**Small tracked surveillance robot: product brief**

**Who and why**
- Army reconnaissance teams need to look into buildings and round corners without sending a soldier first.
- They want a remote-controlled tracked robot that climbs stairs and sends back pictures.

**Numbers and cost**
- 40 robots a year.
- Premium product: cost matters, but after mobility and reliability.

**Size and mass**
- Packed for a car boot: at most 650 mm long and 600 mm wide.
- At most 700 mm high on its tracks, antenna up.
- 30 kg ready to run, for two people to lift.

**Mobility**
- 0.75 m/s on level ground.
- Stairs of 200 mm rise and 250 mm going, and a single step of 250 mm, with payload.
- Stands still on those stairs with the power off.

**Payload and power**
- 5 kg on top, fixed with M4 screws.
- 25.2 V lithium supply; drive motors rated at 700 W in all.
- 1.5 hours of patrol. Batteries change in the field without opening the hull.

**Seeing**
- Views ahead, behind and all round for driving.
- A day and night camera that turns 150° each way, and looks 30° down and 80° up.
- Uses the teams' 2.4 GHz link. The antenna must survive hitting a table edge.

**Environment and safety**
- Rain, dust and mud: IP54.
- A stop button on the robot that works on a slope too.

The designer's answer:

## What the stairs and the car boot ask

The weights add up to about 34 kg, an estimate above the 30 kg asked, so I load everything with 39 kg including payload: 39 × 9.81 = 383 N.

Stairs of 200 by 250 slope at 38.7°, with noses 320 mm apart. A track that always rests on two noses must be 640 mm long on the ground. Packed, the robot may be only 650 mm long over everything.

| Running gear | At the brief's limits | Verdict |
|---|---|---|
| Fixed tracks | 640 + 171 = 811 mm long | too long |
| Tracks, with short swinging tracks (flippers) in front only | 420 + 242 = 662 mm on the ground | spans the noses, but cannot lift the tail |
| Tracks, flippers at both ends | 420 + 2 × 242 = 904 mm | chosen |

The axles stand 420 mm apart. Over the cleats each hub has a radius of 85.4 mm and each flipper tip 40.8 mm. To set a tip on a 250 mm step while the hub touches the riser, the tip axis must lie 205 mm above the hub's and 85 mm ahead. That takes a flipper of at least 223 mm; it gets 246 mm.

## Three concentric jobs on one axle

Each axle end carries a main belt, drives a flipper belt and swings the flipper. A hollow shaft, 35 mm across, carries both pulleys. The flipper's own 20 mm shaft runs through it in polymer bushes. No cable goes to the flippers, so they turn endlessly.

Two 6907 bearings stand 40 mm apart, centre to centre, in a carrier on the side plate. The main pulley is a cup over that carrier, so its belt runs 5 mm inboard of the outer bearing's middle. The flipper belt overhangs by 59 mm. With the whole weight on it, the outer bearing takes 383 × 99 / 40 = 950 N; peak belt pull adds 32 N m / 76.4 mm × 99 / 40 = 1,040 N. Its static rating is about 7 kN.

## Fitting the drives into 234 mm

A track motor with gearhead, brake and encoder is 214 mm long, and the hull is 234 mm wide inside. Two such units cannot lie end to end across it. They lie lengthwise and turn the front axle through bevel gears, 26 × 2 = 52:1 in all. The main belt takes the drive to the rear.

For the flippers, four separate drives would give each its own angle. Two more motor units would add 2 × 1.0 kg to a robot that is already too heavy. One drive turns each pair.

| Axis | Needs | Has |
|---|---|---|
| Track, each side | stairs: (239 + 30 N rolling) / 2 × 76.4 mm = 10.3 N m | 200 W less a fifth for gears, at 109 rpm: 14 N m; rated 16 at lower speed; short peaks 32 |
| Flipper pair | half the weight at full reach: 191 N × 246 mm = 47 N m | 60 N m, slipping at 80; that carries 60 / (383 N × 246 mm) = 64 % of the weight, and the most that a climb puts on one pair has to be worked out |
| Pan | about 0.8 kg, 75 mm off axis, on the stairs: 0.4 N m | 2 N m |
| Tilt | about 0.3 kg, 20 mm off axis: 0.1 N m | 2 N m |

Turning on the spot with flippers flat needs about 0.7 × 383 × 0.904 / 4 / 0.326 × 0.0764 = 14 N m a side, which is the limit at full speed. The operator lifts the flippers to turn.

## Flippers that hold, and give way

A 43:1 gearhead and a 30:1 worm give 1,290:1. At 60 N m and 32°/s the output is 34 W from a 150 W motor, which leaves room for the worm's losses. The worm's lead angle is 4.6°, too steep to trust when shaken, so a brake holds the motor: 0.1 × 1,290 = 129 N m before losses.

A fall onto a flipper could break teeth. The bronze wheel is therefore squeezed between two steel cones and slips: 2 × 0.10 × 6.6 kN × 21.7 mm / sin 20° = 84 N m, set to 80. If one flipper takes it all, its shaft's 17 mm hexagon sees about 100 MPa in torsion beside the end thread, where 7075 aluminium yields at about 290; the notch, side loads and fatigue have still to be worked out.

## Tensioning belts without moving the gearbox

The rear carriers slide 25 mm: 22 to slip the belt on, 3 to tighten. The rear worm box stays fixed, so an Oldham coupling on each side lets the flipper shaft follow. A screw reached from the empty battery bay pushes each carrier. Each flipper tip slides on its arm by 27 mm for its own belt.

## Hull and batteries

The space inside each track loop is free, so a battery pod sits there. Its door has four screws, and the pack plugs itself in. The hull is a box of milled plates without vents; heat from flipper motors and driver boards goes into the floor through cradles and pads. How hot the closed hull gets, with the track motors in it, must be worked out. All screws under the belly are countersunk.

## Materials and processes at 40 a year

Few pieces reach more than 160 a year, so milling, turning and printing beat moulds. The belts are the main exception: their teeth, guide lugs and cleats need a ring mould.

| Pieces | Material | Process and what it asks |
|---|---|---|
| Side plates, flipper arms | 7075-T6 | milled; round pocket corners |
| Floor, deck, nose, tail, pods | 6061-T6 | milled; pockets open to the cutter |
| Hollow and flipper shafts | 7075-T6 | turned, milled; flipper shafts hard anodised |
| Bearing carriers | 6061-T6 | turned, then the flange milled |
| Main and flipper pulleys | 6061-T6, PA6 | turned, teeth milled, keyway broached |
| Clutch cones, coupling discs | 42CrMo4 | turned, milled |
| Tray | 5052-H32 | laser cut, flat |
| Belts | natural rubber on aramid | moulded endless |
| Turret shell, camera and lamp pods | PA12 | powder printed; open for powder removal |
| Dome | polycarbonate | formed hot over a plug |

Motors, gears, bearings, seals, servos, packs, cameras and radio are bought.

## Seeing and talking

Nose and tail each have a drive camera, 150° wide, and two lamps; a dome camera looks all round. The turret, 56 mm in radius and 123 mm away, hides 2 × 27° from the dome camera, from 6° right of ahead to 48° left. A narrow camera in the nose would leave part of that dark. Two equal hollow servos pan and tilt the head. A slip ring in the pan servo carries the leads, and one loop of cable reaches the moving head. The antenna stands on a close-wound spring, as a hinge would fold fore and aft but not sideways. A post lifts the spring so far that the bent antenna clears the radio lid. Bending it flat takes about 2.3 N m, an estimate still to be tested. That is 5 N at its top, 448 mm up.

Each pack feeds one track motor and one flipper motor through its own fuse and relay. A separate rail feeds brakes, driver logic and servos. The stop button cuts that rail, so the brakes close even if a relay sticks.

## Building and servicing it

1. Cradles go on the floor, then side walls with their pods, nose and tail.
2. Driver boards, front axle ends, worm boxes, rear axle ends and track drives follow; the axle ends come in from the sides, the rest through the open top.
3. Tray and power board go in; then main pulleys, main belts, and flippers with their pulleys and belts.
4. The deck is built up on the bench, plugged in and screwed down. Batteries go in last.

Belts and batteries change from outside, the main belts once the flippers are off; drives need the deck off.

## Check against the brief

| Target | Verdict |
|---|---|
| 650 × 600 × 700 mm | met: 591 × 535 × 651, flippers upright |
| 30 kg | missed: about 34 kg, to be weighed; 4 kg, and what the switches asked for below add, must come off hull, axle ends, flippers and drives together, whose strength has then to be worked out again; handholds for two people, whose weight must come off too, are not in the model yet |
| 0.75 m/s | met: 109 rpm × 480 mm = 0.87 m/s |
| Stairs | length and torque suffice; balance to be tested |
| 250 mm step | the tip reaches; the climb is to be tested |
| Holds unpowered | met in torque: 0.6 × 52 = 31 N m a side against 9; grip to be tested |
| 5 kg, M4 | seven M4 holes; load to be tested |
| 25.2 V, 700 W | met: 2 × 200 + 2 × 150 |
| 1.5 hours | 504 Wh × 0.9 / 300 W = 1.5 h; the mean draw is to be tested |
| Battery change | met only with the flippers turned clear of the doors: four screws a door; the controller ends the patrol with a tenth of the charge left, 25 Wh a pack, where half a turn of a flipper pair takes about 200 W × 6 s = 0.3 Wh |
| Driving views | ahead and behind met; all round met but for three gaps: the front camera reaches 75° to each side, where the turret hides 48° at most, but front flippers lying flat cover the last 7° of that, 2 m away up to about 0.4 m above the ground; a corner within about 0.4 m of the front left track stays dark; and close beside both tracks the dome camera misses what is lower than the belts, 171 mm, and the ground itself out to about 1.5 m; the turning camera must look there, and how near the tracks it sees the ground has to be worked out |
| Camera angles | met: 170° each way, 35° down, 90° up; fully up, the head passes the dome by only about 1 mm, so tolerances must be worked out or the tilt stopped at the 80° asked; a day and night camera and an infrared lamp are fitted, their reach in the dark to be tested |
| 2.4 GHz link | modem fitted; whether it works with the teams' own link has to be asked; range to be tested |
| Antenna strike, IP54 | the spring base lets the antenna bend every way and rise again; only deck, doors, radio lid and turret covers have gaskets in the model, and the other fixed joints of hull, pods and deck fittings must be sealed; both to be tested |
| Stop on a slope | the brakes close; to be tested |
| 40 a year, premium | processes suit; not costed |

Trade-offs I accept, the third only with its switches:
- The belly clears the ground by only 17 mm on the main tracks; the flippers must lift it over rubble.
- Both flippers of an end share one angle.
- Front and rear flippers can meet between the axles; only the controller keeps them apart. They could crush a hand there, and guarding against that is still missed: switches on both flipper shafts, where a slipping clutch cannot mislead them, and under the battery doors must open the stop button's circuit by themselves; how the crew then frees the flippers, or clears a door when a pack has failed, has to be worked out.
- Payload under the head's sweep may be about 75 mm high.
- An antenna bent far aft can stop the turning head for as long as something holds it down.
- No drop height is rated; a fall off the 250 mm step has still to be worked out.

The model that follows has neither these switches nor the lighter parts, the handholds and the missing seals yet; all must be in it before release.

design.py (build123d, millimetres) builds the pieces and their assembly, and ends with product, the parts list, where each made piece names the folder of its shop programs. Its other words: bodies: what moves as one, the first standing still; joins: how the copies of a body hold; joints: a tree, each at 0 in the pose drawn; couples: gears, screws, belts and cables; rolls: how it runs on the floor; cables: drawn only; order: each copy with the way it comes from, and how far; show: about six seconds of the product at work; along: threaded on before the wire is fixed; carries: the load of its use; yearly: how many are made in a year; spec: the ratings, loads, sizes and flows of such a product; drives: what moves each axis; tools: tool points with their payload. Part 1 of 4:

FILE: design.py
"""Tracked reconnaissance robot with four tracked flippers, a mast antenna, a dome camera and a pan-tilt turret."""

import math

from build123d import *


# ---------------------------------------------------------------- sizes
# Hull frame: x to the robot's left, y aft, z up, origin midway between the two axles.
WHEELBASE = 420
AXLE_Y = WHEELBASE / 2
HULL_HALF = 125
SIDE_T = 8
INNER_HALF = HULL_HALF - SIDE_T
DECK_Z, DECK_T = 54, 4
BELLY_Z, FLOOR_T, FLOOR_SKIN = -68, 6, 1.6
FLOOR_Z = BELLY_Z + FLOOR_T
GASKET_T, GASKET_GAP = 1, 0.8
SPONGE_T, SPONGE_GAP = 1.5, 1  # foam gaskets of the doors and the turret's covers
WALL_TOP = DECK_Z - DECK_T - GASKET_GAP
RIM_X = HULL_HALF - SIDE_T / 2
RIM_SCREW_Y = [65 * (k - 3.5) for k in range(8)]
END_SCREW_X = (-90, -57, -25, 25, 57, 90)

# Nose and tail, measured outward from their axle
CAP_FACE, CAP_LIP, CAP_BACK = 56, 38, 28
FACET_RUN, FACET_RISE = 14, 30
FACET_ANGLE = math.degrees(math.atan2(FACET_RUN, FACET_RISE))
PLATE_HALF = AXLE_Y + CAP_LIP
PLATE_PLAY = 0.4  # of floor and deck between the lips at the hull's ends
PLATE_L = 2 * PLATE_HALF - PLATE_PLAY
END_SCREW_Y = AXLE_Y + (CAP_LIP + CAP_BACK) / 2
CAP_SCREWS = ((-39, 32), (-37, -53))
CAP_DOWEL = (-45, -41)
DOWEL_SLOT, DOWEL_DEPTH = (4, 3.05), 6  # for the second dowel of a battery pod or motor flange
CAP_WALL, CORNER_RELIEF = 5, 4
SILL_TOP, SILL_SCREW_X = -51, (-98, -68, -38, 38, 68, 98)  # the floor laps this sill
NOTCH_HALF, NOTCH_FACE, NOTCH_Z = 33, 33, -59  # in the sill, for the worm box
OPTICS_W, OPTICS_H, OPTICS_T, OPTICS_Z = 102, 40, 3, 2
OPTICS_SCREWS = [(x, z) for x in (-46, 46) for z in (-15, 15)]
LAMP_X = 31
PORT_X, PORT_Z, PORT_D, PORT_OUT, PORT_FLANGE, PORT_SCREW = 83, -4, 38, 14, 50, 21
RANGER_D, RANGER_L = 32, 16
SWITCH_X = (-38, -16, 6)
FACET_HOLES = [(x, v) for x in (-112, -84) for v in (-9, 9)] + [(x, v) for x in (-48, 48) for v in (-12, 12)]  # across, and up the facet from its middle
FACET_HOLE_D, FACET_HOLE_DEPTH = 2.5, 3  # blind, to keep the hull tight
CHARGE_X = 70

# Belts: round teeth and guide lugs inside, cleats outside
TOOTH_PITCH = 20
HUB_TEETH, TIP_TEETH = 24, 10
HUB_R, TIP_R = (n * TOOTH_PITCH / (2 * math.pi) for n in (HUB_TEETH, TIP_TEETH))
LAND, BACKING, CLEAT_H = 1.4, 2, 7
CLEAT_FOOT, CLEAT_TOP = 7, 3.5
CORD_T = 0.6
TOOTH_R, TOOTH_SINK = 4.6, 2.2
GAP_R, GAP_SINK = 5, 2.4
LUG_W, LUG_DEPTH, GROOVE_W, GROOVE_DEPTH = 15, 8.4, 16, 9
GUIDE_W = 26  # the main belts have no teeth where they run on their guides
MAIN_W, FLIPPER_W, BELT_GAP = 64, 52, 6
MAIN_X = HULL_HALF + BELT_GAP + MAIN_W / 2
FLIPPER_X = MAIN_X + MAIN_W / 2 + BELT_GAP + FLIPPER_W / 2
FLIPPER_L = 246
FLIPPER_ANGLE = 24

# Axle end: stations along the axle from the middle of the hull
SHAFT_D, HEX_AF = 20, 17
HOLLOW_D, SEAL_D, BUSH_D, BUSH_L, BUSH_FLANGE = 35, 40, 23, 20, 2
BEARING_D, BEARING_SEAT, BEARING_W, SEAL_W = 55, 54.98, 10, 7  # N7
NUT_THREAD, NUT_PITCH, NUT_D, NUT_H = 30, 1.5, 45, 7
SPACER_D, SPACER_SHORT, SPACER_LONG = 41, 20, 30
SPIGOT_D, SPIGOT_H, SHAFT_WAY = 62, 3, 46
FLANGE_SHORT, FLANGE_LONG, FLANGE_H, FLANGE_T, CARRIER_TUBE = 50, 57, 96, 6, 62  # the long side keeps the rear slot covered
CARRIER_NECK, JACK_PAD = 56, (10, 14, 12)  # diameter between the bearings; length, width and height of the pad that the jack bolt pushes
SLOT_Y, SLOT_Z = 18, 39.5
SLACKEN, TIGHTEN = 22, 3  # travel of each rear carrier
TRAVEL = SLACKEN + TIGHTEN
INNER_BEARING_X = 123
OUTER_BEARING_X = INNER_BEARING_X + BEARING_W + SPACER_LONG
SEAL_X = OUTER_BEARING_X + BEARING_W + 1
CARRIER_END = SEAL_X + SEAL_W
GEAR_X = INNER_BEARING_X - 2 * SPACER_SHORT
HOLLOW_FROM, HOLLOW_TO = GEAR_X - 9, 247
HOLLOW_BORE, HOLLOW_NECK = 22.5, 31
HUB_SEAL, HUB_SEAL_X = (28, 35, 4), 242  # lip seal in the flipper arm: bore, outside, width
LAND_X = HUB_SEAL_X - 1
PULLEY_HUB_X, PULLEY_HUB_R, PULLEY_WEB, PULLEY_W = 182, 23, 5, 48
FLIPPER_PULLEY_W, FLIPPER_HUB_L = 44, 28
FLIPPER_PULLEY_X = FLIPPER_X - FLIPPER_PULLEY_W / 2
OUTER_NUT_X = FLIPPER_PULLEY_X + FLIPPER_HUB_L
KEY, KEY_H, KEYSEAT, KEYWAY = 10, 6, 3.7, 2.4  # DIN 6885-3, the low keys for a 35 shaft
PULLEY_KEY = (207, 45)  # middle, length
GEAR_KEY = (GEAR_X + SPACER_SHORT / 2 + 0.5, 18)
END_PLAY, GRIP = 0.2, 0.0052  # axial play; a bearing's journal stands so far over its radius, m5
COLLAR_D, COLLAR_W = 40, 14
THRUST_X = HOLLOW_FROM - BUSH_FLANGE - END_PLAY

# Oldham couplings let each rear carrier slide while the worm box stands still
COUPLING_D, COUPLING_X, COUPLING_RIM, COUPLING_WEB, COUPLING_BORE = 44, 48, 8, 4, 16
TENON_W, TENON_H = 8, 5
COUPLING_WASHER, COUPLING_HEX_X = (24, 2), 60
DISC_X = COUPLING_X - END_PLAY - COUPLING_WEB
STUB_END = DISC_X - END_PLAY

# Flipper: s runs from the axle to the tip
ARM_X, ARM_T = 254, 8
ARM_HUB_X = HOLLOW_TO + BUSH_FLANGE + END_PLAY
ARM_HUB_R, ARM_WAIST, ARM_END = 22, (80, 41), (174, 18)
ARM_RIB, ARM_RIB_TO, ARM_BAND, ARM_BAND_T = 10, 148, (52, 79), 4  # ribs inside the belt, and the low band that clears the pulley's rim
ARM_MOUTH = (8, 68)  # opens the pocket to the band, so that the ribs end blunt
WASHER_D, WASHER_T = 30, 2.5
SHAFT_FROM, SHAFT_TO, INNER_HEX_L = 1, 259, 17
FRONT_HEX, REAR_HEX = (SHAFT_FROM, SHAFT_FROM + INNER_HEX_L), (COUPLING_HEX_X + 0.3, THRUST_X)  # inner ends of the flipper shafts
CLAMP_S, CLAMP_T = (135, 155), 10
FORK_BACK, FORK_OUT = 23, 4  # travel of the fork; from 22.4 back the belt's lugs pass over the pulleys
FORK_FROM, FORK_HALF, FORK_NOSE, FORK_PLATE = 129, 19, 12, 8
TONGUE_S, TONGUE_W, TONGUE_H = (FORK_FROM + 1, 159), 8, 2  # guides the fork in the arm
PILLARS = ((FORK_FROM, 12), (196, 10))  # start, thickness
CHEEK_IN, TIP_PLATE_T, IDLER_W = 21, 5, 40
IDLER_BEARING = (12, 24, 6)  # 6901
POST_S, POST_D, POST_L, JACK_X = 88, 16, 26, 236
TIP_SCREWS = [(FORK_FROM + 6, -9), (FORK_FROM + 6, 9), (201, 0)]

# Track drive: 200 W motor, 26:1 planetary head, bevel pair
MODULE = 2
BEVEL_TEETH, PINION_TEETH, BEVEL_FACE = 40, 20, 14
TRACK_X, TRACK_RATIO = 67, 26
MOUNT_Y, MOUNT_T, MOUNT_FROM, MOUNT_TOP = 58, 8, 24, 28
TRACK_FLANGE_Y = MOUNT_Y + MOUNT_T
TRACK_HEAD, TRACK_MOTOR, TRACK_BRAKE, TRACK_ENCODER = (52, 65), (50, 108), (48, 26), (40, 15)  # diameter, length
TRACK_PILOT, TRACK_PCD, TRACK_SHAFT_L, PINION_BACK = 32, 40, 33, 54
MOUNT_SIDE_Z, MOUNT_FLOOR_X = (-16, 16), (45, 95)  # the side screws are reached through the pulleys' windows
OUTPUT_D, OUTPUT_KEY = 12, 4
NEEDLE, SLEEVE_D, SLEEVE_FLANGE = (20, 26, 10), 31, 50  # HK 2010 on the pinion's hub takes the tooth load off the gearhead
PINION_FRONT, PINION_WASHER = 28, (15, 1.2)

# Flipper drive: 150 W motor with brake, 43:1 planetary head, worm, slip clutch
# Flank pressure by DIN 3996: 410 MPa at 60 N m and 470 at 80, where CuSn12Ni bears 520
WHEEL_TEETH, WHEEL_W, WHEEL_D, WORM_D, WORM_HALF, BACKLASH = 30, 18, 66, 25, 16, 0.25
WORM_LEAD = math.pi * MODULE
WHEEL_R = WHEEL_TEETH * MODULE / 2
WORM_Z = -(WHEEL_R + WORM_D / 2)
FLIPPER_RATIO = 43
BOX_FROM, BOX_TO, BOX_R, BOX_BACK, BOX_ROOM, BOX_FLOOR, BOX_COVER_T, BOX_RECESS = -25, 27, 37, 38, 67, -16, 7, 4.5
BOX_COVER_SCREWS = ((30, 29), (-29, -31), (16, -40))
BOX_FEET = [(x, y) for x in (-19.5, 19.5) for y in (-20, 20)]
STAY_X, STAY_Z, STAY_W, STAY_T = 19, 44.5, 14, 8  # a lug on the box, screwed to nose or tail, takes its torque off the floor
ADAPTER_T, ADAPTER_SCREW = 10, (20, 16)
FLIPPER_HEAD, FLIPPER_MOTOR, FLIPPER_BRAKE, FLIPPER_ENCODER = (42, 56), (40, 71), (32, 18), (30, 9)
FLIPPER_PILOT, FLIPPER_PCD, FLIPPER_SHAFT_L = 28, 35, 25
# The wheel is squeezed between two steel cones, in the worm's grease: 2 x 0.10 x 6.6 kN x 21.7 mm / sin 20 = 84 N m at 19 MPa. The nut sets it to 80 on the bench, with 8.3 kN at most
CONE_D, CONE_L, CONE_ANGLE, TAKE_UP, PRESSURE_T, HUB_FLATS = 46, 7, 20, 1, 3, 27
SPRING_D, SPRING_BORE, SPRING_T, SPRING_H = 60, 30.5, 2.5, 3.3  # 4.3 high when free
HUB_BEARING_X = (-22, 25)
HUB_SEAT, WORM_SEAT, WORM_REAR_SEAT = 36.99, 27.99, 31.99  # N7 for 6805, 7001 and 71804
CRADLE, CRADLE_Y, CRADLE_SCREW_X, CRADLE_Z = (40, 24, 13), 70, 16, -65
WORM_SHIM = (27, 31.8, 1)  # between the rear bearing's outer ring and the motor flange, peeled to leave 0 to 0.05 of end play
WORM_REAR_BEARING, WORM_SEAT_ROOM = (20, 32, 7), 0.5  # 71804; its seat is so much deeper, so that only the shim places it
WORM_END = BOX_BACK - WORM_SHIM[2]
WORM_BEARING_Y = (-31, WORM_END - WORM_REAR_BEARING[2])
ANVIL_WAY = 18  # an anvil backs the front bearing's inner ring through it while the worm is pressed in
WORM_CAP_D, WORM_CAP_W, WORM_CAP_GRIP = 20, 4, 0.2  # end cap VK 20 x 4 in an H7 seat keeps the grease in; its rubber is so much larger
RING_X, READHEAD_Z, READHEAD_SCREW = -33, 27, 10  # the readhead rides 0.5 above its ring

# Battery pods and belt guides inside the main belts
POD_HALF, POD_H, POD_DEPTH, POD_WALL, POD_END = 113, 49, 62, 4, 6  # the whole rim lies on the side plate, below the deck's gasket
POD_SCREWS = [(y, z) for y in (-104, 104) for z in (-43, 43)]
POD_DOWEL_Y, POD_DOWEL_Z = 109.5, 37
POD_DOWELS = [(y, POD_DOWEL_Z) for y in (-POD_DOWEL_Y, POD_DOWEL_Y)]
POD_COVER_H, POD_COVER_T = 62, 5
PACK_L, PACK_H, PACK_T, FOAM_T = 186, 89, 55, 10
PACK_PAD, PACK_PAD_Y = (30, 76), 76
STRAP, PACK_SOCKET_Y, PACK_SOCKET_D, PACK_SOCKET_L = (90, 20, 6), -60, 14, 12  # pull strap and blind-mate socket
GUIDE_HALF = 128
GUIDE_TOP = HUB_R - LAND - 0.2
MAIN_JACK_X, MAIN_JACK_L = HULL_HALF + 8, 50  # a hexagon key turns it from the empty pod
DOOR_LAND = (15, 12.5)

# Inside: tray, saddle and boards
TRAY_Z, TRAY_T, TRAY_HALF, TRAY_TO, TRAY_SCREW_X = -18, 2, 39, 84, 31
SADDLE_Y, SADDLE_T, SADDLE_SCREW_X = 14, 6, (31, 106)
TRAY_SCREW_Y = (-AXLE_Y + MOUNT_Y + MOUNT_T / 2, SADDLE_Y)
BOARD_T, POST_H, CLINCH_HOLE = 1.6, 5, 4.2
POWER_SIZE, POWER_Y = (76, 150), -66
DRIVER_SIZE, DRIVER_AT = (72, 100), (77, 138)
BOARD_EDGE = 4.5
HEAT_PAD, HEAT_PAD_AT = (24, 20, 6), (-19, -24)  # between a driver's track bridge and the floor, squeezed to 5
COMPUTER, COMPUTER_Y, COMPUTER_HOLES = (52, 72, 26), 47, [(x, y) for x in (-20, 20) for y in (-12, 28)]
POWER_SOCKETS = {"left pack": (19, -28), "right pack": (-19, -28), "left driver": (19, 44), "right driver": (-19, 44), "left run": (30, 56), "right run": (-30, 56), "computer": (0, 68), "stop": (-20, 68),
                 "rear lamps": (20, 68), "power": (-20, -68), "arm": (-10, -68), "light": (0, -68), "front lamps": (14, -68), "charge": (-31, -58), "payload": (31, -58)}
DRIVER_SOCKETS = {"supply": (0, -43), "track": (-19, -43), "flipper": (19, -43), "track brake": (-30, 12), "flipper brake": (30, 12), "run": (-29, 36), "track encoder": (-14, 22), "flipper encoder": (1, 22),
                  "ring": (16, 22), "bus": (30, 30)}
COMPUTER_SOCKETS = {name: (16 * (k % 3 - 1), 14 * (k // 3 - 2)) for k, name in enumerate((
    "right ranger", "supply", "left ranger", "radio", "front camera", "network", "video", "head", "pan", "right driver", "tilt", "left driver", "rear camera", "dome", "spare"))}

# On the deck
RIB_FROM, RIB_PITCH, RIB_W, RIB_COUNT, RIB_DEPTH = -95, 35, 9, 9, 2.4
PAYLOAD_HOLES = [(x, y) for x in (-77, 98) for y in (10, 80, 150)] + [(-17, 80)]  # the head sweeps over what is up to 75 high
STOP_AT = (74, 226)  # below the cleats, where no obstacle presses it
RADIO_Y, RADIO_W, RADIO_L, RADIO_H, LID_H, RADIO_WALL, RADIO_FLANGE = -172, 150, 88, 28, 22, 3.5, 9
RADIO_FLANGE_SCREWS = [(x, -RADIO_L / 2 - 5) for x in (-65, -39, -13, 13, 39, 65)] + [(x, RADIO_L / 2 + 5) for x in (-65, 0, 65)]
LID_SCREWS = [(x * (RADIO_W / 2 - 5.5), y * (RADIO_L / 2 - 5.5)) for x in (-1, 1) for y in (-1, 1)]
FLUTE_PITCH, FLUTE_DEPTH = 13, 0.8
RADIO_RIM = RADIO_H - GASKET_GAP
MODEM, MODEM_X, CODER, CODER_X, UNIT_SCREW = (54, 58, 24), -33, (42, 58, 16), 39, 20
MAST_WAY, TURRET_WAY, PAN_LEAD = 8, 30, (0, 11.5)
RADIO_WAY = (6, RADIO_Y + 28, 18)  # x, y, diameter
MAST_AT, MAST_D, MAST_TOP, MAST_CAP = (-100, -208), 14, 512, 21
# The antenna bends every way on a close-wound spring, whose post lifts it clear of the radio lid. The coils open at about 0.5 N m, where the antenna lying flat weighs 0.2, and it lies flat at 2.3
# The lead winds one and a half turns inside post and spring, for the 13 mm that a flat bend draws
MAST_FOOT, FOOT_SCREW, MAST_POST, MAST_SPRING_D, MAST_WIRE, MAST_COILS, MAST_SEAT = (31, 26, 9), 11, 48, 20, 3, 11, 98
SOCKET_AT, SOCKET_PLATE, SOCKET_PITCH, SOCKET_SCREW = (100, -198), (32, 82, 4), 22, 36
DOME_AT, DOME_BASE_D, DOME_BASE_H, DOME_D, DOME_TOP, DOME_T, DOME_SINK, DOME_PCD = (-10, 160), 66, 28, 62, 78, 1.5, 4, 46

# Turret: z from the deck, the head looks along -y
TURRET_AT, PAN, TILT = (34, 45), 12, 15
PEDESTAL_D, PEDESTAL_H, PEDESTAL_FLANGE, PEDESTAL_PCD = 80, 38, 98, 89
V_RING_D, V_RING_Z = 78, 31  # V-80A, its lip on the turret plate
SLIP_RING_D, SLIP_RING_L, SLIP_RING_TAIL = 12.4, 30, 7  # in the pan servo's bore
SERVO_D, SERVO_L, SERVO_OUT, SERVO_FLANGE, SERVO_BORE, SERVO_PCD, OUTPUT_PCD = 52, 32, 6, 32, 13, 44, 24
PAN_SERVO_Z, TURRET_PLATE_D, TURRET_PLATE_T = 3, 104, 8
TURRET_PLATE_Z = PAN_SERVO_Z + SERVO_L + SERVO_OUT - 1
SKIRT_Z, SKIRT_D = 26, 111
SHELL_ROWS = ((50, 0, 55.5, 55.5), (60, 5, 50, 52), (71, 15, 41, 45), (83, 33, 30, 36), (97, 54, 22, 28), (116, 69, 20, 22))  # z, middle y, half width, half length
SHELL_WALL = 3
TILT_Y, TILT_Z, BARREL_R, BARREL_HALF, BARREL_WALL = 75, 132, 32, 23, 4
BARREL_SCREWS, BARREL_SCREW_R = (30, 150, 270), 29.2
GLAND_AT, GLAND_LEAN, GLAND_HOLE, GLAND_L, GLAND_NUT_D = (4, -21, 76), 42, 8.4, 11, 15.6
POD_X, CAMERA_POD_W, CAMERA_COVER_T = -BARREL_HALF + BARREL_WALL - SERVO_OUT, 42, 3
CAMERA_POD_SIDE = ((-36, -26), (10, -26), (54, 2), (54, 22), (-36, 22))
CAMERA_COVER_SCREWS = ((-30, 16), (47, 15), (13, -18))
# Both covers are screwed down on stops, and are thicker inside their gaskets, so that they stay flat between the screws
COVER_SPIGOT, COVER_PLAY, BARREL_STOP_R, CAMERA_STOP_R, CAMERA_BOSS_R, CAMERA_GASKET_W = 3, 0.3, 31, 2.6, 4.2, 4
CAMERA_BLOCK, CAMERA_AT, CAMERA_SOCKET_H = (26, 36, 28), (-26, -12, -4), 3
SPINDLE_D, SPINDLE_BORE, SPINDLE_FLANGE_T, SPINDLE_FLATS = 12, 5, 3, 8.5
SPINDLE_SEAL = (SPINDLE_D, 18, 3)
LAMP_POD_X, LAMP_POD_W, LAMP_POD_SIDE = 29, 30, ((-34, -20), (10, -20), (26, -2), (26, 30), (-34, 30))
SPOT_D, SPOT_L, SPOT_Z = 22, 18, 10

# Metric screws: pitch, clearance hole, key, cap head diameter
METRIC = {3: (0.5, 3.4, 2.5, 5.5), 4: (0.7, 4.5, 3, 7), 5: (0.8, 5.5, 4, 8.5), 6: (1, 6.6, 5, 10), 8: (1.25, 9, 6, 13), 10: (1.5, 11, 8, 16), 12: (1.75, 13.5, 10, 18)}
X, Y, Z = Vector(1, 0, 0), Vector(0, 1, 0), Vector(0, 0, 1)
BASE = (Align.CENTER, Align.CENTER, Align.MIN)
TOP = (Align.CENTER, Align.CENTER, Align.MAX)


# ---------------------------------------------------------------- features
def cos(degrees):
    return math.cos(math.radians(degrees))


def sin(degrees):
    return math.sin(math.radians(degrees))


def circle_of(diameter, count, start=0):
    return [(diameter / 2 * cos(start + 360 * k / count), diameter / 2 * sin(start + 360 * k / count)) for k in range(count)]


def corners_of(half_x, half_y):
    return [(x, y) for x in (-half_x, half_x) for y in (-half_y, half_y)]


def facing(point, out, across=None):
    """A place whose z points along out."""
    return Plane(origin=point, x_dir=across, z_dir=out).location


def outline(plane, *points):
    """A polygon; a third number rounds that corner."""
    with BuildSketch(plane) as sketch:
        Polygon(*[p[:2] for p in points], align=None)
        for x, y, radius in (p for p in points if len(p) > 2):
            fillet(sketch.vertices().sort_by_distance((x, y, 0))[0], radius)
    return sketch.sketch


def half_section(*points):
    """The section (radius, z) of a round piece; a third number chamfers that corner."""
    corners = []
    for k, point in enumerate(points):
        here = Vector(point[:2])
        near = [Vector(points[k - 1][:2]), Vector(points[(k + 1) % len(points)][:2])]
        corners += [here + (p - here).normalized() * point[2] for p in near] if len(point) > 2 else [here]
    with BuildSketch(Plane.XZ) as sketch:
        Polygon(*[(c.X, c.Y) for c in corners], align=None)
    return sketch.sketch


def drill(points, out, diameter, depth):
    """Plain holes in a face that looks along out."""
    with Locations(*[facing(p, out) for p in points]):
        Cylinder(diameter / 2, depth, align=TOP, mode=Mode.SUBTRACT)


def tap_blind(points, out, size, depth):
    """Threads of that depth, with the tap drill three pitches deeper."""
    pitch = METRIC[size][0]
    drill(points, out, size, depth)
    drill(points, out, size - pitch, depth + 3 * pitch)


def countersink(points, out, size, depth):
    """Clearance holes for ISO 10642 screws."""
    drill(points, out, METRIC[size][1], depth)
    with Locations(*[facing(p, out) for p in points]):
        Cone(size / 2, 1.12 * size, 0.62 * size, align=TOP, mode=Mode.SUBTRACT)


def seat(point, out, diameter, depth):
    """A bore with a lead-in."""
    drill([point], out, diameter, depth)
    with Locations(facing(point, out)):
        Cone(diameter / 2, diameter / 2 + 0.5, 0.5, align=TOP, mode=Mode.SUBTRACT)


def keyway(bore, width, depth, z0, z1):
    with Locations((0, 0, z0)):
        Box(bore / 2 + depth, width, z1 - z0, align=(Align.MIN, Align.CENTER, Align.MIN), mode=Mode.SUBTRACT)


def keyseat(diameter, width, depth, middle, length):
    with BuildSketch(Plane(origin=(diameter / 2 - depth, 0, middle), x_dir=Z, z_dir=X)) as sketch:
        SlotOverall(length, width)
    extrude(sketch.sketch, amount=2 * depth, mode=Mode.SUBTRACT)


def pockets(plane, polygons, rib, radius):
    """Pockets that fill the polygons but for ribs between them, with round corners."""
    faces = []
    for polygon in polygons:
        with BuildSketch(plane) as sketch:
            Polygon(*polygon, align=None)
            offset(amount=-rib / 2, kind=Kind.INTERSECTION)
            fillet(sketch.vertices(), radius)
        faces += sketch.sketch.faces()
    return faces


# ---------------------------------------------------------------- hull
def cap_edge():
    """The faceted end of the hull, (y, z) from its axle, top to bottom."""
    return [(-CAP_FACE + FACET_RUN, DECK_Z), (-CAP_FACE, DECK_Z - FACET_RISE), (-CAP_FACE, BELLY_Z + FACET_RISE), (-CAP_FACE + FACET_RUN, BELLY_Z)]


def carrier_screws(rear):
    """Where the four screws stand in a carrier's slots, (y, z) from its axle."""
    along = [s * SLOT_Y - TRAVEL / 2 + TIGHTEN for s in (-1, 1)] if rear else [s * (SLOT_Y + TRAVEL / 2 - 2) for s in (-1, 1)]
    return [(y, z) for y in along for z in (-SLOT_Z, SLOT_Z)]


def side_plate(side):
    """z = 0 is the axles' height, x = 0 the inner face."""
    out, outer = X * side, side * SIDE_T
    end = [(-CAP_LIP, WALL_TOP), (-CAP_LIP, DECK_Z), *cap_edge(), (-CAP_LIP, BELLY_Z), (-CAP_LIP, FLOOR_Z)]
    edge = [(y - AXLE_Y, z) for y, z in end] + [(AXLE_Y - y, z) for y, z in end[::-1]]
    face = Plane.YZ.offset(outer)
    bays = [(-142, -111, -48, 38), (-109, -90, -33, 33), (-90, -30, -47, -11), (-90, -30, 11, 40), (-30, 30, -47, 40), (30, 90, -47, 40), (90, 109, -33, 33), (111, 154, -48, 38)]
    with BuildPart() as plate:
        extrude(outline(Plane.YZ, *edge), amount=SIDE_T, dir=out)
        # the front carrier's spigot sits in a bore, the rear one's slides in a slot
        for width, depth in ((SPIGOT_D, SPIGOT_H), (SHAFT_WAY, SIDE_T)):
            drill([(outer, -AXLE_Y, 0)], out, width, depth)
            with BuildSketch(face):
                with Locations((AXLE_Y + (TIGHTEN - SLACKEN) / 2, 0)):
                    SlotCenterToCenter(TRAVEL, width)
            extrude(amount=depth, dir=-out, mode=Mode.SUBTRACT)
        extrude(pockets(face, [[(a, low), (b, low), (b, high), (a, high)] for a, b, low, high in bays], 5, 6.5), amount=SIDE_T - 2, dir=-out, mode=Mode.SUBTRACT)
        for end_sign in (-1, 1):
            countersink([(outer, end_sign * (AXLE_Y - y), z) for y, z in CAP_SCREWS], out, 4, SIDE_T)
            drill([(outer, end_sign * (AXLE_Y - CAP_DOWEL[0]), CAP_DOWEL[1])], out, 6, SIDE_T)
            drill([(outer, end_sign * AXLE_Y + y, z) for y, z in carrier_screws(end_sign > 0)], out, 5, SIDE_T)
        countersink([(outer, -AXLE_Y + MOUNT_Y + MOUNT_T / 2, z) for z in MOUNT_SIDE_Z], out, 4, SIDE_T)
        drill([(outer, y, z) for y, z in POD_SCREWS], out, METRIC[4][1], SIDE_T)
        # the rear dowel places the pod and takes the jack bolt's push; the front one, in a slot, only keeps it from turning
        drill([(outer, POD_DOWEL_Y, side * POD_DOWEL_Z)], out, 3, DOWEL_DEPTH)
        with BuildSketch(face):
            with Locations((-POD_DOWEL_Y, side * POD_DOWEL_Z)):
                SlotOverall(*DOWEL_SLOT)
        extrude(amount=DOWEL_DEPTH, dir=-out, mode=Mode.SUBTRACT)
        drill([(outer, PACK_SOCKET_Y, 0)], out, 16, SIDE_T)  # M16 x 1
        drill([(outer, y, z) for y in (-PLATE_HALF, PLATE_HALF) for z in (FLOOR_Z, WALL_TOP)], out, CORNER_RELIEF, SIDE_T)  # for the edges of floor and deck
        tap_blind([(outer / 2, y, WALL_TOP) for y in RIM_SCREW_Y], Z, 3, 7)
        tap_blind([(outer / 2, y, FLOOR_Z) for y in RIM_SCREW_Y], -Z, 3, 8)
    return plate.part


def make_left_side():
    return side_plate(1)


def make_right_side():
    return side_plate(-1)


def switch_point(x):
    return (x, -CAP_FACE + FACET_RUN / 2, DECK_Z - FACET_RISE / 2)


FACET_OUT, FACET_UP = Vector(0, -cos(FACET_ANGLE), sin(FACET_ANGLE)), Vector(0, sin(FACET_ANGLE), cos(FACET_ANGLE))


def end_cap():
    """What nose and tail share. The origin lies on the axle, the face looks along -y."""
    back, face = Plane.XZ.offset(CAP_BACK), Plane.XZ.offset(CAP_FACE)
    section = [*cap_edge(), (-CAP_LIP, BELLY_Z), (-CAP_LIP, FLOOR_Z), (-CAP_BACK, FLOOR_Z), (-CAP_BACK, WALL_TOP), (-CAP_LIP, WALL_TOP), (-CAP_LIP, DECK_Z)]
    with BuildPart() as cap:
        extrude(outline(Plane.YZ, *section), amount=INNER_HALF, both=True)
        # the room behind, in steps that follow the facets
        for half, z0, z1, floor in ((NOTCH_HALF, -80, 0, NOTCH_FACE), (NOTCH_HALF, NOTCH_Z, 0, CAP_LIP), (99, SILL_TOP, 40, 43), (99, -46, 32, 48)):
            with BuildSketch(back):
                with Locations((0, (z0 + z1) / 2)):
                    RectangleRounded(2 * half, z1 - z0, 5.5)
            extrude(amount=floor - CAP_BACK, mode=Mode.SUBTRACT)
        with BuildSketch(back):
            with Locations((-PORT_X, PORT_Z), (PORT_X, PORT_Z)):
                RectangleRounded(PORT_FLANGE + 6, PORT_FLANGE + 6, 5.5)
        extrude(amount=CAP_FACE - CAP_WALL - CAP_BACK, mode=Mode.SUBTRACT)
        with BuildSketch(face):
            with Locations((0, OPTICS_Z)):
                RectangleRounded(OPTICS_W + 0.6, OPTICS_H + 0.6, 4.3)
        extrude(amount=-OPTICS_T, mode=Mode.SUBTRACT)
        with BuildSketch(face):
            with Locations((0, OPTICS_Z)):
                RectangleRounded(82, 22, 5)
        extrude(amount=-10, mode=Mode.SUBTRACT)
        drill([(x, -CAP_FACE + OPTICS_T, OPTICS_Z + z) for x, z in OPTICS_SCREWS], -Y, 3, 6)
        for side in (-1, 1):
            tap_blind([(side * INNER_HALF, y, z) for y, z in CAP_SCREWS], X * side, 4, 10)
            drill([(side * INNER_HALF, *CAP_DOWEL)], X * side, 6, 10)
        drill([(x, AXLE_Y - END_SCREW_Y, WALL_TOP) for x in END_SCREW_X], Z, 3, 10)
        tap_blind([(x, AXLE_Y - END_SCREW_Y, FLOOR_Z) for x in SILL_SCREW_X], -Z, 3, 7)
        tap_blind([(STAY_X, -CAP_BACK, STAY_Z)], Y, 4, 9)
    return cap.part


def make_nose():
    with BuildPart() as nose:
        add(end_cap())
        for x in (-PORT_X, PORT_X):
            drill([(x, -CAP_FACE, PORT_Z)], -Y, PORT_D + 0.4, CAP_WALL)
            countersink([(x + u, -CAP_FACE, PORT_Z + v) for u, v in corners_of(PORT_SCREW, PORT_SCREW)], -Y, 3, CAP_WALL)
        drill([switch_point(x) for x in SWITCH_X], FACET_OUT, 16, 30)  # M16 x 1 for panel switches
        drill([Vector(switch_point(x)) + FACET_UP * v for x, v in FACET_HOLES], FACET_OUT, FACET_HOLE_D, FACET_HOLE_DEPTH)
    return nose.part


def make_tail():
    """With the charging socket"""
    with BuildPart() as tail:
        add(end_cap())
        drill([(CHARGE_X, -CAP_FACE, 0)], -Y, 16, CAP_WALL)  # M16 x 1
    return tail.part


def make_optics_plate():
    with BuildPart() as plate:
        with BuildSketch():
            RectangleRounded(OPTICS_W, OPTICS_H, 4)
        extrude(amount=-OPTICS_T)
        drill([(x, 0, 0) for x in (-LAMP_X, 0, LAMP_X)], Z, 16, OPTICS_T)  # M16 x 1 for camera and lamps
        countersink([(x, y, 0) for x, y in OPTICS_SCREWS], Z, 3, OPTICS_T)
    return plate.part


def make_port_bezel():
    """Comes through the nose from behind; z = 0 bears on the wall."""
    with BuildPart() as bezel:
        with BuildSketch():
            RectangleRounded(PORT_FLANGE, PORT_FLANGE, 4)
        extrude(amount=-5)
        Cylinder(PORT_D / 2, CAP_WALL + PORT_OUT, align=BASE)
        drill([(0, 0, CAP_WALL + PORT_OUT)], Z, RANGER_D + 0.2, RANGER_L)
        drill([(0, 0, CAP_WALL + PORT_OUT)], Z, 25, CAP_WALL + PORT_OUT + 5)
        drill([(x, y, 0) for x, y in corners_of(PORT_SCREW, PORT_SCREW)], Z, 3, 5)
    return bezel.part


def board_holes(size):
    return corners_of(size[0] / 2 - BOARD_EDGE, size[1] / 2 - BOARD_EDGE)


def driver_posts():
    return [(side * DRIVER_AT[0] + x, DRIVER_AT[1] + y) for side in (1, -1) for x, y in board_holes(DRIVER_SIZE)]


RIM_SCREWS = [(x, y) for x in (-RIM_X, RIM_X) for y in RIM_SCREW_Y]
SILL_SCREWS = [(x, y) for y in (-END_SCREW_Y, END_SCREW_Y) for x in SILL_SCREW_X]
MOUNT_FEET = [(side * x, TRAY_SCREW_Y[0]) for side in (1, -1) for x in MOUNT_FLOOR_X]
SADDLE_FEET = [(side * x, SADDLE_Y) for side in (1, -1) for x in SADDLE_SCREW_X]
HEAT_PADS = [(side * DRIVER_AT[0] + HEAT_PAD_AT[0], DRIVER_AT[1] + HEAT_PAD_AT[1]) for side in (1, -1)]


def make_floor():
    """z = 0 is the inner face. Pocketed to a skin between ribs, with lands for cradles and heat pads; all screws lie flush"""
    wings = (-236, -196, -153), (-143, -92, -41, SADDLE_Y - 4), (SADDLE_Y + 4, 86), (99, 177), (190, 236)
    bays = [(*sorted((side * a, side * b)), y0, y1) for side in (-1, 1) for row in wings for y0, y1 in zip(row, row[1:]) for a, b in ((30, 74), (74, 116))]
    bays = [(a, b, max([y0] + [y + HEAT_PAD[1] / 2 for x, y in HEAT_PADS if a < x < b and y0 < y < y1]), y1) for a, b, y0, y1 in bays]
    near, far = CRADLE_Y - CRADLE[1] / 2, CRADLE_Y + CRADLE[1] / 2
    trough = [(-25, 25, y0, y1) for y0, y1 in ((-164, -far), (-near, near), (far, 164))]
    with BuildPart() as floor:
        Box(2 * HULL_HALF, PLATE_L, FLOOR_T, align=TOP)
        for cells, depth in (([(-25, 25, -164, 164)], FLOOR_Z - CRADLE_Z), (bays + trough, FLOOR_T - FLOOR_SKIN)):
            extrude(pockets(Plane.XY, [[(a, y0), (b, y0), (b, y1), (a, y1)] for a, b, y0, y1 in cells], 3, 7), amount=depth, dir=-Z, mode=Mode.SUBTRACT)
        for size, points in ((3, RIM_SCREWS + SILL_SCREWS + SADDLE_FEET + corners_of(CRADLE_SCREW_X, CRADLE_Y)), (4, MOUNT_FEET), (5, shifted((0, -AXLE_Y), BOX_FEET) + shifted((0, AXLE_Y), BOX_FEET))):
            countersink([(x, y, -FLOOR_T) for x, y in points], -Z, size, FLOOR_T)
        drill([(x, y, 0) for x, y in driver_posts()], Z, 3, FLOOR_T)
    return floor.part


def deck_screws():
    return RIM_SCREWS + [(x, y) for y in (-END_SCREW_Y, END_SCREW_Y) for x in END_SCREW_X]


def shifted(origin, points):
    return [(origin[0] + x, origin[1] + y) for x, y in points]


UNIT_HOLES = [(0, -UNIT_SCREW), (0, UNIT_SCREW)]
UNIT_SCREWS = [(x, RADIO_Y + y) for x in (MODEM_X, CODER_X) for y in (-UNIT_SCREW, UNIT_SCREW)]
FOOT_SCREWS = shifted(MAST_AT, [(-FOOT_SCREW, 0), (FOOT_SCREW, 0)])
SOCKETS = shifted(SOCKET_AT, [(0, k * SOCKET_PITCH) for k in (-1, 0, 1)])
SOCKET_SCREWS = shifted(SOCKET_AT, [(0, -SOCKET_SCREW), (0, SOCKET_SCREW)])
DOME_SCREWS = shifted(DOME_AT, circle_of(DOME_PCD, 3, 90))
PEDESTAL_SCREWS = shifted(TURRET_AT, circle_of(PEDESTAL_PCD, 4))


def make_deck():
    """z = 0 is the top. Cross ribs, with rectangular pads for turret and dome."""
    with BuildPart() as deck:
        Box(2 * HULL_HALF, PLATE_L, DECK_T, align=TOP)
        with BuildSketch() as bays:
            with Locations(*[(0, RIB_FROM + (k + 0.5) * RIB_PITCH) for k in range(RIB_COUNT)]):
                Rectangle(2 * INNER_HALF - 6, RIB_PITCH - RIB_W)
            with Locations((TURRET_AT[0], RIB_FROM + 4 * RIB_PITCH)):
                Rectangle(PEDESTAL_FLANGE + 4, 4 * RIB_PITCH, mode=Mode.SUBTRACT)
            with Locations((DOME_AT[0], RIB_FROM + 7.5 * RIB_PITCH)):
                Rectangle(DOME_BASE_D + 4, 3 * RIB_PITCH, mode=Mode.SUBTRACT)
            fillet(bays.vertices(), 5.5)
        extrude(amount=-RIB_DEPTH, mode=Mode.SUBTRACT)
        # lightened from below between the screws of radio box and turret
        cells = [(-86, -37, -218, -126), (-29, 35, -218, -126), (43, 86, -218, -126), (-116, -86, -194, -126), (86, 116, -156, -126), (-116, 116, -120, -96)]
        cells += [(*sorted((TURRET_AT[0] + sx * 5, TURRET_AT[0] + sx * 46)), *sorted((TURRET_AT[1] + sy * 18, TURRET_AT[1] + sy * 68))) for sx, sy in corners_of(1, 1)]
        extrude(pockets(Plane.XY.offset(-DECK_T), [[(a, y0), (b, y0), (b, y1), (a, y1)] for a, b, y0, y1 in cells], 4, 5.5), amount=RIB_DEPTH, dir=Z, mode=Mode.SUBTRACT)
        for diameter, points in ((METRIC[3][1], deck_screws() + UNIT_SCREWS), (METRIC[4][1], FOOT_SCREWS + DOME_SCREWS), (17, SOCKETS),
                                 (3, shifted((0, RADIO_Y), RADIO_FLANGE_SCREWS) + SOCKET_SCREWS), (4, PEDESTAL_SCREWS + PAYLOAD_HOLES),
                                 (MAST_WAY, [MAST_AT]), (12, [DOME_AT]), (16, [STOP_AT]), (RADIO_WAY[2], [RADIO_WAY[:2]]), (TURRET_WAY, [TURRET_AT])):
            drill([(x, y, 0) for x, y in points], Z, diameter, DECK_T)
    return deck.part


def make_deck_gasket():
    """Squeezed by a fifth"""
    with BuildPart() as gasket:
        with BuildSketch():
            Rectangle(2 * HULL_HALF, PLATE_L)
            RectangleRounded(2 * INNER_HALF, 2 * (AXLE_Y + CAP_BACK), 2, mode=Mode.SUBTRACT)
            with Locations(*deck_screws()):
                Circle(METRIC[3][1] / 2, mode=Mode.SUBTRACT)
        extrude(amount=GASKET_T)
    return gasket.part


def make_motor_mount():
    """Half of the front bulkhead: holds a track gearhead, and the tray on its step. x, z as in the hull"""
    edge = [(MOUNT_FROM, FLOOR_Z), (INNER_HALF, FLOOR_Z), (INNER_HALF, MOUNT_TOP), (TRAY_HALF + 6, MOUNT_TOP, 6), (TRAY_HALF + 6, TRAY_Z, 5.5), (MOUNT_FROM, TRAY_Z)]
    with BuildPart() as mount:
        extrude(outline(Plane.XZ, *edge), amount=MOUNT_T / 2, both=True)
        face = -MOUNT_T / 2
        drill([(TRACK_X, face, 0)], -Y, TRACK_PILOT, MOUNT_T)
        drill([(TRACK_X + x, face, z) for x, z in circle_of(TRACK_PCD, 4, 45)], -Y, METRIC[5][1], MOUNT_T)
        with BuildSketch(Plane.XZ):
            with Locations((75, -39)):
                SlotOverall(70, 20)
        extrude(amount=MOUNT_T, both=True, mode=Mode.SUBTRACT)
        tap_blind([(INNER_HALF, 0, z) for z in MOUNT_SIDE_Z], X, 4, 10)
        tap_blind([(x, 0, FLOOR_Z) for x in MOUNT_FLOOR_X], -Z, 4, 8)
        tap_blind([(TRAY_SCREW_X, 0, TRAY_Z)], Z, 3, 7)
    return mount.part


def make_saddle():
    """Half of the middle bulkhead: cradles a track motor and carries the tray"""
    with BuildPart() as saddle:
        with BuildSketch(Plane.XZ):
            with Locations((MOUNT_FROM, FLOOR_Z)):
                Rectangle(INNER_HALF - 0.5 - MOUNT_FROM, TRAY_Z - FLOOR_Z, align=Align.MIN)
            with Locations((TRACK_X, 0)):
                Circle(TRACK_MOTOR[0] / 2 + 0.2, mode=Mode.SUBTRACT)
            with Locations((69, -43)):
                SlotOverall(60, 22, mode=Mode.SUBTRACT)
        extrude(amount=SADDLE_T / 2, both=True)
        tap_blind([(x, 0, FLOOR_Z) for x in SADDLE_SCREW_X], -Z, 3, 7)
        tap_blind([(TRAY_SCREW_X, 0, TRAY_Z)], Z, 3, 7)
    return saddle.part


TRAY_SCREWS = [(x, y) for y in TRAY_SCREW_Y for x in (-TRAY_SCREW_X, TRAY_SCREW_X)]
POWER_POSTS = shifted((0, POWER_Y), board_holes(POWER_SIZE))
COMPUTER_SCREWS = shifted((0, COMPUTER_Y), COMPUTER_HOLES)


def make_tray():
    """Carries power board and computer"""
    front = TRAY_SCREW_Y[0] - 5
    with BuildPart() as tray:
        with BuildSketch():
            with Locations((0, (front + TRAY_TO) / 2)):
                RectangleRounded(2 * TRAY_HALF, TRAY_TO - front, 3)
            with Locations((0, POWER_Y - 33), (0, POWER_Y + 33)):
                RectangleRounded(48, 54, 8, mode=Mode.SUBTRACT)
        extrude(amount=TRAY_T)
        drill([(x, y, TRAY_T) for x, y in TRAY_SCREWS + COMPUTER_SCREWS], Z, METRIC[3][1], TRAY_T)
        drill([(x, y, TRAY_T) for x, y in POWER_POSTS], Z, CLINCH_HOLE, TRAY_T)
    return tray.part


def circuit_board(size):
    with BuildPart() as board:
        with BuildSketch():
            RectangleRounded(*size, 2)
            with Locations(*board_holes(size)):
                Circle(1.6, mode=Mode.SUBTRACT)
        extrude(amount=BOARD_T)
    return board.part


def make_power_board():
    return circuit_board(POWER_SIZE)


def make_driver_board():
    return circuit_board(DRIVER_SIZE)


# ---------------------------------------------------------------- battery pods
def pod_room():
    """The rear wall is the thicker, for the jack bolt's thread."""
    b, boss_a, boss_b = POD_H - POD_WALL, PACK_L / 2 + 0.5, POD_H - 16
    quarter = {sx: [(POD_HALF - wall, boss_b, 6.5), (boss_a, boss_b, 3), (boss_a, b, 6.5)] for sx, wall in ((1, POD_END), (-1, POD_WALL))}
    return outline(Plane.XY, *[(sx * x, sy * y, r) for sx, sy, way in ((1, 1, 1), (-1, 1, -1), (-1, -1, 1), (1, -1, -1)) for x, y, r in quarter[sx][::way]])


def door_seat(z, margin=0):
    """The pod's rim without the four lands that the door is screwed down on."""
    with BuildSketch(Plane.XY.offset(z)) as sketch:
        Rectangle(2 * POD_HALF, 2 * POD_H)
        with Locations(*corners_of(POD_HALF, POD_H)):
            RectangleRounded(2 * (DOOR_LAND[0] + margin), 2 * (DOOR_LAND[1] + margin), 4, mode=Mode.SUBTRACT)
    return sketch.sketch


def make_door_gasket():
    """Closed-cell foam, squeezed by a third"""
    with BuildPart() as gasket:
        extrude(door_seat(0, 0.3), amount=SPONGE_T)
        extrude(pod_room(), amount=SPONGE_T, dir=Z, mode=Mode.SUBTRACT)
    return gasket.part

def make_battery_pod():
    """An open frame, z outward from the side plate; it is turned over for the other side."""
    with BuildPart() as pod:
        with BuildSketch():
            RectangleRounded(2 * POD_HALF, 2 * POD_H, 3)
        extrude(amount=POD_DEPTH)
        extrude(pod_room(), amount=POD_DEPTH, dir=Z, mode=Mode.SUBTRACT)
        extrude(door_seat(POD_DEPTH), amount=-SPONGE_GAP, mode=Mode.SUBTRACT)
        tap_blind([(x, y, 0) for x, y in POD_SCREWS], -Z, 4, 10)
        drill([(x, y, 0) for x, y in POD_DOWELS], -Z, 3, 6)
        tap_blind([(x, y, POD_DEPTH) for x, y in POD_SCREWS], Z, 4, 10)
        for way in (-1, 1):
            tap_blind([(x, way * POD_H, MAIN_X - HULL_HALF) for x, y in POD_SCREWS if y > 0], Y * way, 4, 11)
        drill([(POD_HALF, 0, MAIN_JACK_X - HULL_HALF)], X, 6, POD_END)
    return pod.part


def make_pod_cover():
    """The battery door, with upright and slanted ribs."""
    half, high, bay = POD_HALF - 16, POD_COVER_H - 3, (POD_HALF - 16) / 2
    cells = []
    for k in range(4):
        a, b = (-half + k * bay, -half + (k + 1) * bay)[::1 if k % 2 else -1]
        cells += [[(a, -high), (b, -high), (b, high)], [(a, -high), (b, high), (a, high)]]
    with BuildPart() as cover:
        with BuildSketch():
            RectangleRounded(2 * POD_HALF, 2 * POD_COVER_H, 4)
        extrude(amount=POD_COVER_T)
        extrude(pockets(Plane.XY.offset(POD_COVER_T), cells, 4, 3.5), amount=3, dir=-Z, mode=Mode.SUBTRACT)
        drill([(x, y, POD_COVER_T) for x, y in POD_SCREWS], Z, METRIC[4][1], POD_COVER_T)
    return cover.part


def make_battery_pad():
    """Squeezed from 10 to 7 at each end of the pack, close to the door's screws, so that the door stays flat on its gasket"""
    with BuildPart() as pad:
        with BuildSketch():
            RectangleRounded(*PACK_PAD, 5)
        extrude(amount=FOAM_T)
    return pad.part


GUIDE_H = GUIDE_TOP - POD_H
GUIDE_GROOVE = GUIDE_TOP - (HUB_R - GROOVE_DEPTH)


def make_belt_guide():
    """A slotted runner between the belt's two rows of teeth; the lugs run 7 deep in its groove"""
    side = [(-GUIDE_HALF, 0), (GUIDE_HALF, 0), (GUIDE_HALF, GUIDE_H - 10), (GUIDE_HALF - 18, GUIDE_H), (18 - GUIDE_HALF, GUIDE_H), (-GUIDE_HALF, GUIDE_H - 10)]
    with BuildPart() as guide:
        extrude(outline(Plane.XZ, *side), amount=GUIDE_W / 2, both=True)
        with BuildSketch(Plane.XZ):
            with Locations((0, 7.5)):
                with GridLocations(32, 0, 6, 1):
                    SlotOverall(28, 10.4)
        extrude(amount=GUIDE_W, both=True, mode=Mode.SUBTRACT)
        with Locations((0, 0, GUIDE_H)):
            Box(2 * GUIDE_HALF, GROOVE_W, GUIDE_GROOVE, align=TOP, mode=Mode.SUBTRACT)
        countersink([(x, 0, GUIDE_H - GUIDE_GROOVE) for x, y in POD_SCREWS if y > 0], Z, 4, GUIDE_H)
    return guide.part


# ---------------------------------------------------------------- belts and pulleys
def belt_stations(small_r, centres, start):
    """(x, y, outward angle) at every half pitch along the pitch line, from the angle start on the hub."""
    lean = math.asin((HUB_R - small_r) / centres)
    run, big, small = centres * math.cos(lean), HUB_R * (math.pi + 2 * lean), small_r * (math.pi - 2 * lean)
    length = big + small + 2 * run
    count = 2 * round(length / TOOTH_PITCH)
    stations = []
    for k in range(count):
        s = (HUB_R * (math.radians(start) - math.pi / 2 + lean) + k * length / count) % length
        if s < big + run:
            middle, radius, angle, straight = 0, HUB_R, math.pi / 2 - lean + min(s, big) / HUB_R, max(s - big, 0)
        else:
            s -= big + run
            middle, radius, angle, straight = centres, small_r, lean - math.pi / 2 + min(s, small) / small_r, max(s - small, 0)
        stations.append((middle + radius * math.cos(angle) - straight * math.sin(angle), radius * math.sin(angle) + straight * math.cos(angle), math.degrees(angle)))
    return stations


MAIN_STATIONS = belt_stations(HUB_R, WHEELBASE, 180 + FLIPPER_ANGLE)
FLIPPER_STATIONS = belt_stations(TIP_R, FLIPPER_L, 180)


def belt_loop(small_r, centres, out):
    """The area inside the line that lies so far outside the pitch line."""
    lean = math.degrees(math.asin((HUB_R - small_r) / centres))
    big, small = HUB_R + out, small_r + out
    with BuildSketch() as loop:
        with BuildLine():
            hub = CenterArc((0, 0), big, 90 - lean, 180 + 2 * lean)
            tip = CenterArc((centres, 0), small, lean - 90, 180 - 2 * lean)
            Line(hub @ 1, tip @ 0)
            Line(tip @ 1, hub @ 0)
        make_face()
    return loop.sketch


def station_places(stations):
    return [Location((x, y, 0), (0, 0, angle)) for x, y, angle in stations]


def belt_cord(small_r, centres, stations, width):
    with BuildPart() as cord:
        extrude(belt_loop(small_r, centres, CORD_T / 2) - belt_loop(small_r, centres, -CORD_T / 2), amount=width / 2, both=True)
        with Locations(*station_places(stations)[::4]):
            Box(2 * CORD_T, 4, 6, mode=Mode.SUBTRACT)
    return cord.part


def belt(small_r, centres, stations, width, bare):
    """A row of teeth at each side of the bare middle. The guide lugs stand between the teeth, where the pulleys' grooves have whole walls."""
    places = station_places(stations)
    with BuildPart() as track:
        with BuildSketch():
            add(belt_loop(small_r, centres, BACKING) - belt_loop(small_r, centres, -LAND))
            with Locations(*places[::4]):
                Polygon((BACKING - 1, -CLEAT_FOOT / 2), (BACKING + CLEAT_H, -CLEAT_TOP / 2), (BACKING + CLEAT_H, CLEAT_TOP / 2), (BACKING - 1, CLEAT_FOOT / 2), align=None)
        extrude(amount=width / 2, both=True)
        with BuildSketch(Plane.XY.offset(bare / 2), Plane.XY.offset(-width / 2)):
            with Locations(*[p * Pos(-TOOTH_SINK, 0) for p in places[::2]]):
                Circle(TOOTH_R)
            add(belt_loop(small_r, centres, -LAND), mode=Mode.INTERSECT)
        extrude(amount=(width - bare) / 2)
        with BuildSketch():
            with Locations(*places[1::4]):
                Polygon((0, -7), (0, 7), (-LUG_DEPTH, 4), (-LUG_DEPTH, -4), align=None)
        extrude(amount=LUG_W / 2, both=True)
        add(belt_cord(small_r, centres, stations, width), mode=Mode.SUBTRACT)
    return track.part


MAIN_BELT, FLIPPER_BELT = (HUB_R, WHEELBASE, MAIN_STATIONS, MAIN_W), (TIP_R, FLIPPER_L, FLIPPER_STATIONS, FLIPPER_W)


def make_main_belt():
    return belt(*MAIN_BELT, GUIDE_W + 1)


def make_flipper_belt():
    return belt(*FLIPPER_BELT, GROOVE_W + 1)


def toothed_rim(pitch_r, width):
    """The outside of a pulley from z = -width / 2 up, with the groove for the belt's lugs."""
    tip, groove = pitch_r - LAND, pitch_r - GROOVE_DEPTH
    return [(tip, -width / 2, 0.5), (tip, -GROOVE_W / 2), (groove, -GROOVE_W / 2), (groove, GROOVE_W / 2), (tip, GROOVE_W / 2), (tip, width / 2, 0.5)]


def tooth_gaps(pitch_r, teeth, width):
    drill([(x, y, width / 2) for x, y in circle_of(2 * (pitch_r - GAP_SINK), teeth)], Z, 2 * GAP_R, width)


def spoke_windows(z, inner, outer, count, spoke, radius):
    with BuildSketch(Plane.XY.offset(z)) as windows:
        Circle(outer)
        Circle(inner, mode=Mode.SUBTRACT)
        with PolarLocations(outer / 2 + 1, count):
            Rectangle(outer + 2, spoke, mode=Mode.SUBTRACT)
        fillet(windows.vertices(), radius)
    return windows.sketch


PULLEY_RIM_R = HUB_R - GROOVE_DEPTH - 1.6


def make_main_pulley():
    """A spoked cup over the bearing carrier; z = 0 is the middle of the belt."""
    web, hub_end, bore = PULLEY_HUB_X - MAIN_X, FLIPPER_PULLEY_X - MAIN_X, HOLLOW_D / 2
    with BuildPart() as pulley:
        revolve(half_section((PULLEY_RIM_R, -10), (PULLEY_RIM_R + 1.4, -10), (PULLEY_RIM_R + 1.4, -PULLEY_W / 2), *toothed_rim(HUB_R, PULLEY_W), (PULLEY_HUB_R, PULLEY_W / 2), (PULLEY_HUB_R, hub_end, 0.5),
                             (bore, hub_end, 0.5), (bore, web, 0.5), (PULLEY_RIM_R, web)), Axis.Z)
        tooth_gaps(HUB_R, HUB_TEETH, PULLEY_W)
        extrude(spoke_windows(web, PULLEY_HUB_R + 4, PULLEY_RIM_R - 2, 6, 11, 5.5), amount=PULLEY_WEB, dir=Z, mode=Mode.SUBTRACT)
        keyway(HOLLOW_D, KEY, KEYWAY, web, hub_end)
    return pulley.part


def make_flipper_pulley():
    """z = 0 is the middle of the belt; the recess takes the lock nut."""
    half, rim = FLIPPER_PULLEY_W / 2, PULLEY_RIM_R - 1
    floor = FLIPPER_HUB_L - half
    with BuildPart() as pulley:
        revolve(half_section((HOLLOW_D / 2, -half, 0.5), *toothed_rim(HUB_R, FLIPPER_PULLEY_W), (rim, half), (rim, floor), (HOLLOW_D / 2, floor, 0.5)), Axis.Z)
        tooth_gaps(HUB_R, HUB_TEETH, FLIPPER_PULLEY_W)
        extrude(spoke_windows(-half, 26, rim - 1, 8, 4, 6.5), amount=FLIPPER_HUB_L, dir=Z, mode=Mode.SUBTRACT)
        keyway(HOLLOW_D, KEY, KEYWAY, -half, floor)
    return pulley.part


def make_tip_idler():
    half, seat_r, floor = IDLER_W / 2, (IDLER_BEARING[1] - 0.08) / 2, IDLER_W / 2 - IDLER_BEARING[2]  # the bearings sit 0.08 tight; the cheeks shut them in
    with BuildPart() as idler:
        revolve(half_section((seat_r, -half, 0.5), *toothed_rim(TIP_R, IDLER_W), (seat_r, half, 0.5), (seat_r, floor), (10.5, floor), (10.5, -floor), (seat_r, -floor)), Axis.Z)
        tooth_gaps(TIP_R, TIP_TEETH, IDLER_W)
    return idler.part


# ---------------------------------------------------------------- axle end
NECK_Z = (JACK_PAD[2] + 1, OUTER_BEARING_X - HULL_HALF - 3)
SHAFT_NECK_X = (INNER_BEARING_X + BEARING_W + 3, OUTER_BEARING_X - 3)


def make_bearing_carrier():
    """z = 0 lies on the side plate. Two 6907 bearings and a 40 x 55 x 7 seal."""
    end, seat_r = CARRIER_END - HULL_HALF, BEARING_D / 2
    first, second = INNER_BEARING_X + BEARING_W - HULL_HALF, OUTER_BEARING_X - HULL_HALF
    spigot, tube, neck = (SPIGOT_D - 0.06) / 2, CARRIER_TUBE / 2, CARRIER_NECK / 2
    half = FLANGE_H / 2
    flange = outline(Plane.XY, (-FLANGE_SHORT, -half, 16), (FLANGE_LONG, -half, 22), (FLANGE_LONG, half, 22), (-FLANGE_SHORT, half, 16))
    with BuildPart() as carrier:
        with BuildSketch():
            add(flange)
            with GridLocations(2 * SLOT_Y, 2 * SLOT_Z, 2, 2):
                SlotCenterToCenter(TRAVEL, METRIC[5][1], mode=Mode.SUBTRACT)
        extrude(amount=FLANGE_T)
        with Locations((FLANGE_LONG, 0, 0)):
            Box(*JACK_PAD, align=(Align.MAX, Align.CENTER, Align.MIN))
        revolve(half_section((0, 0.2 - SPIGOT_H), (spigot, 0.2 - SPIGOT_H, 0.5), (spigot, 0), (tube, 0), (tube, NECK_Z[0]), (neck, NECK_Z[0]), (neck, NECK_Z[1]), (tube, NECK_Z[1]), (tube, end, 0.5), (0, end)), Axis.Z)
        seat((0, 0, 0.2 - SPIGOT_H), -Z, BEARING_SEAT, first + SPIGOT_H - 0.2)
        seat((0, 0, end), Z, BEARING_SEAT, end - second)
        drill([(0, 0, end)], Z, 2 * seat_r - 4, end)
    return carrier.part
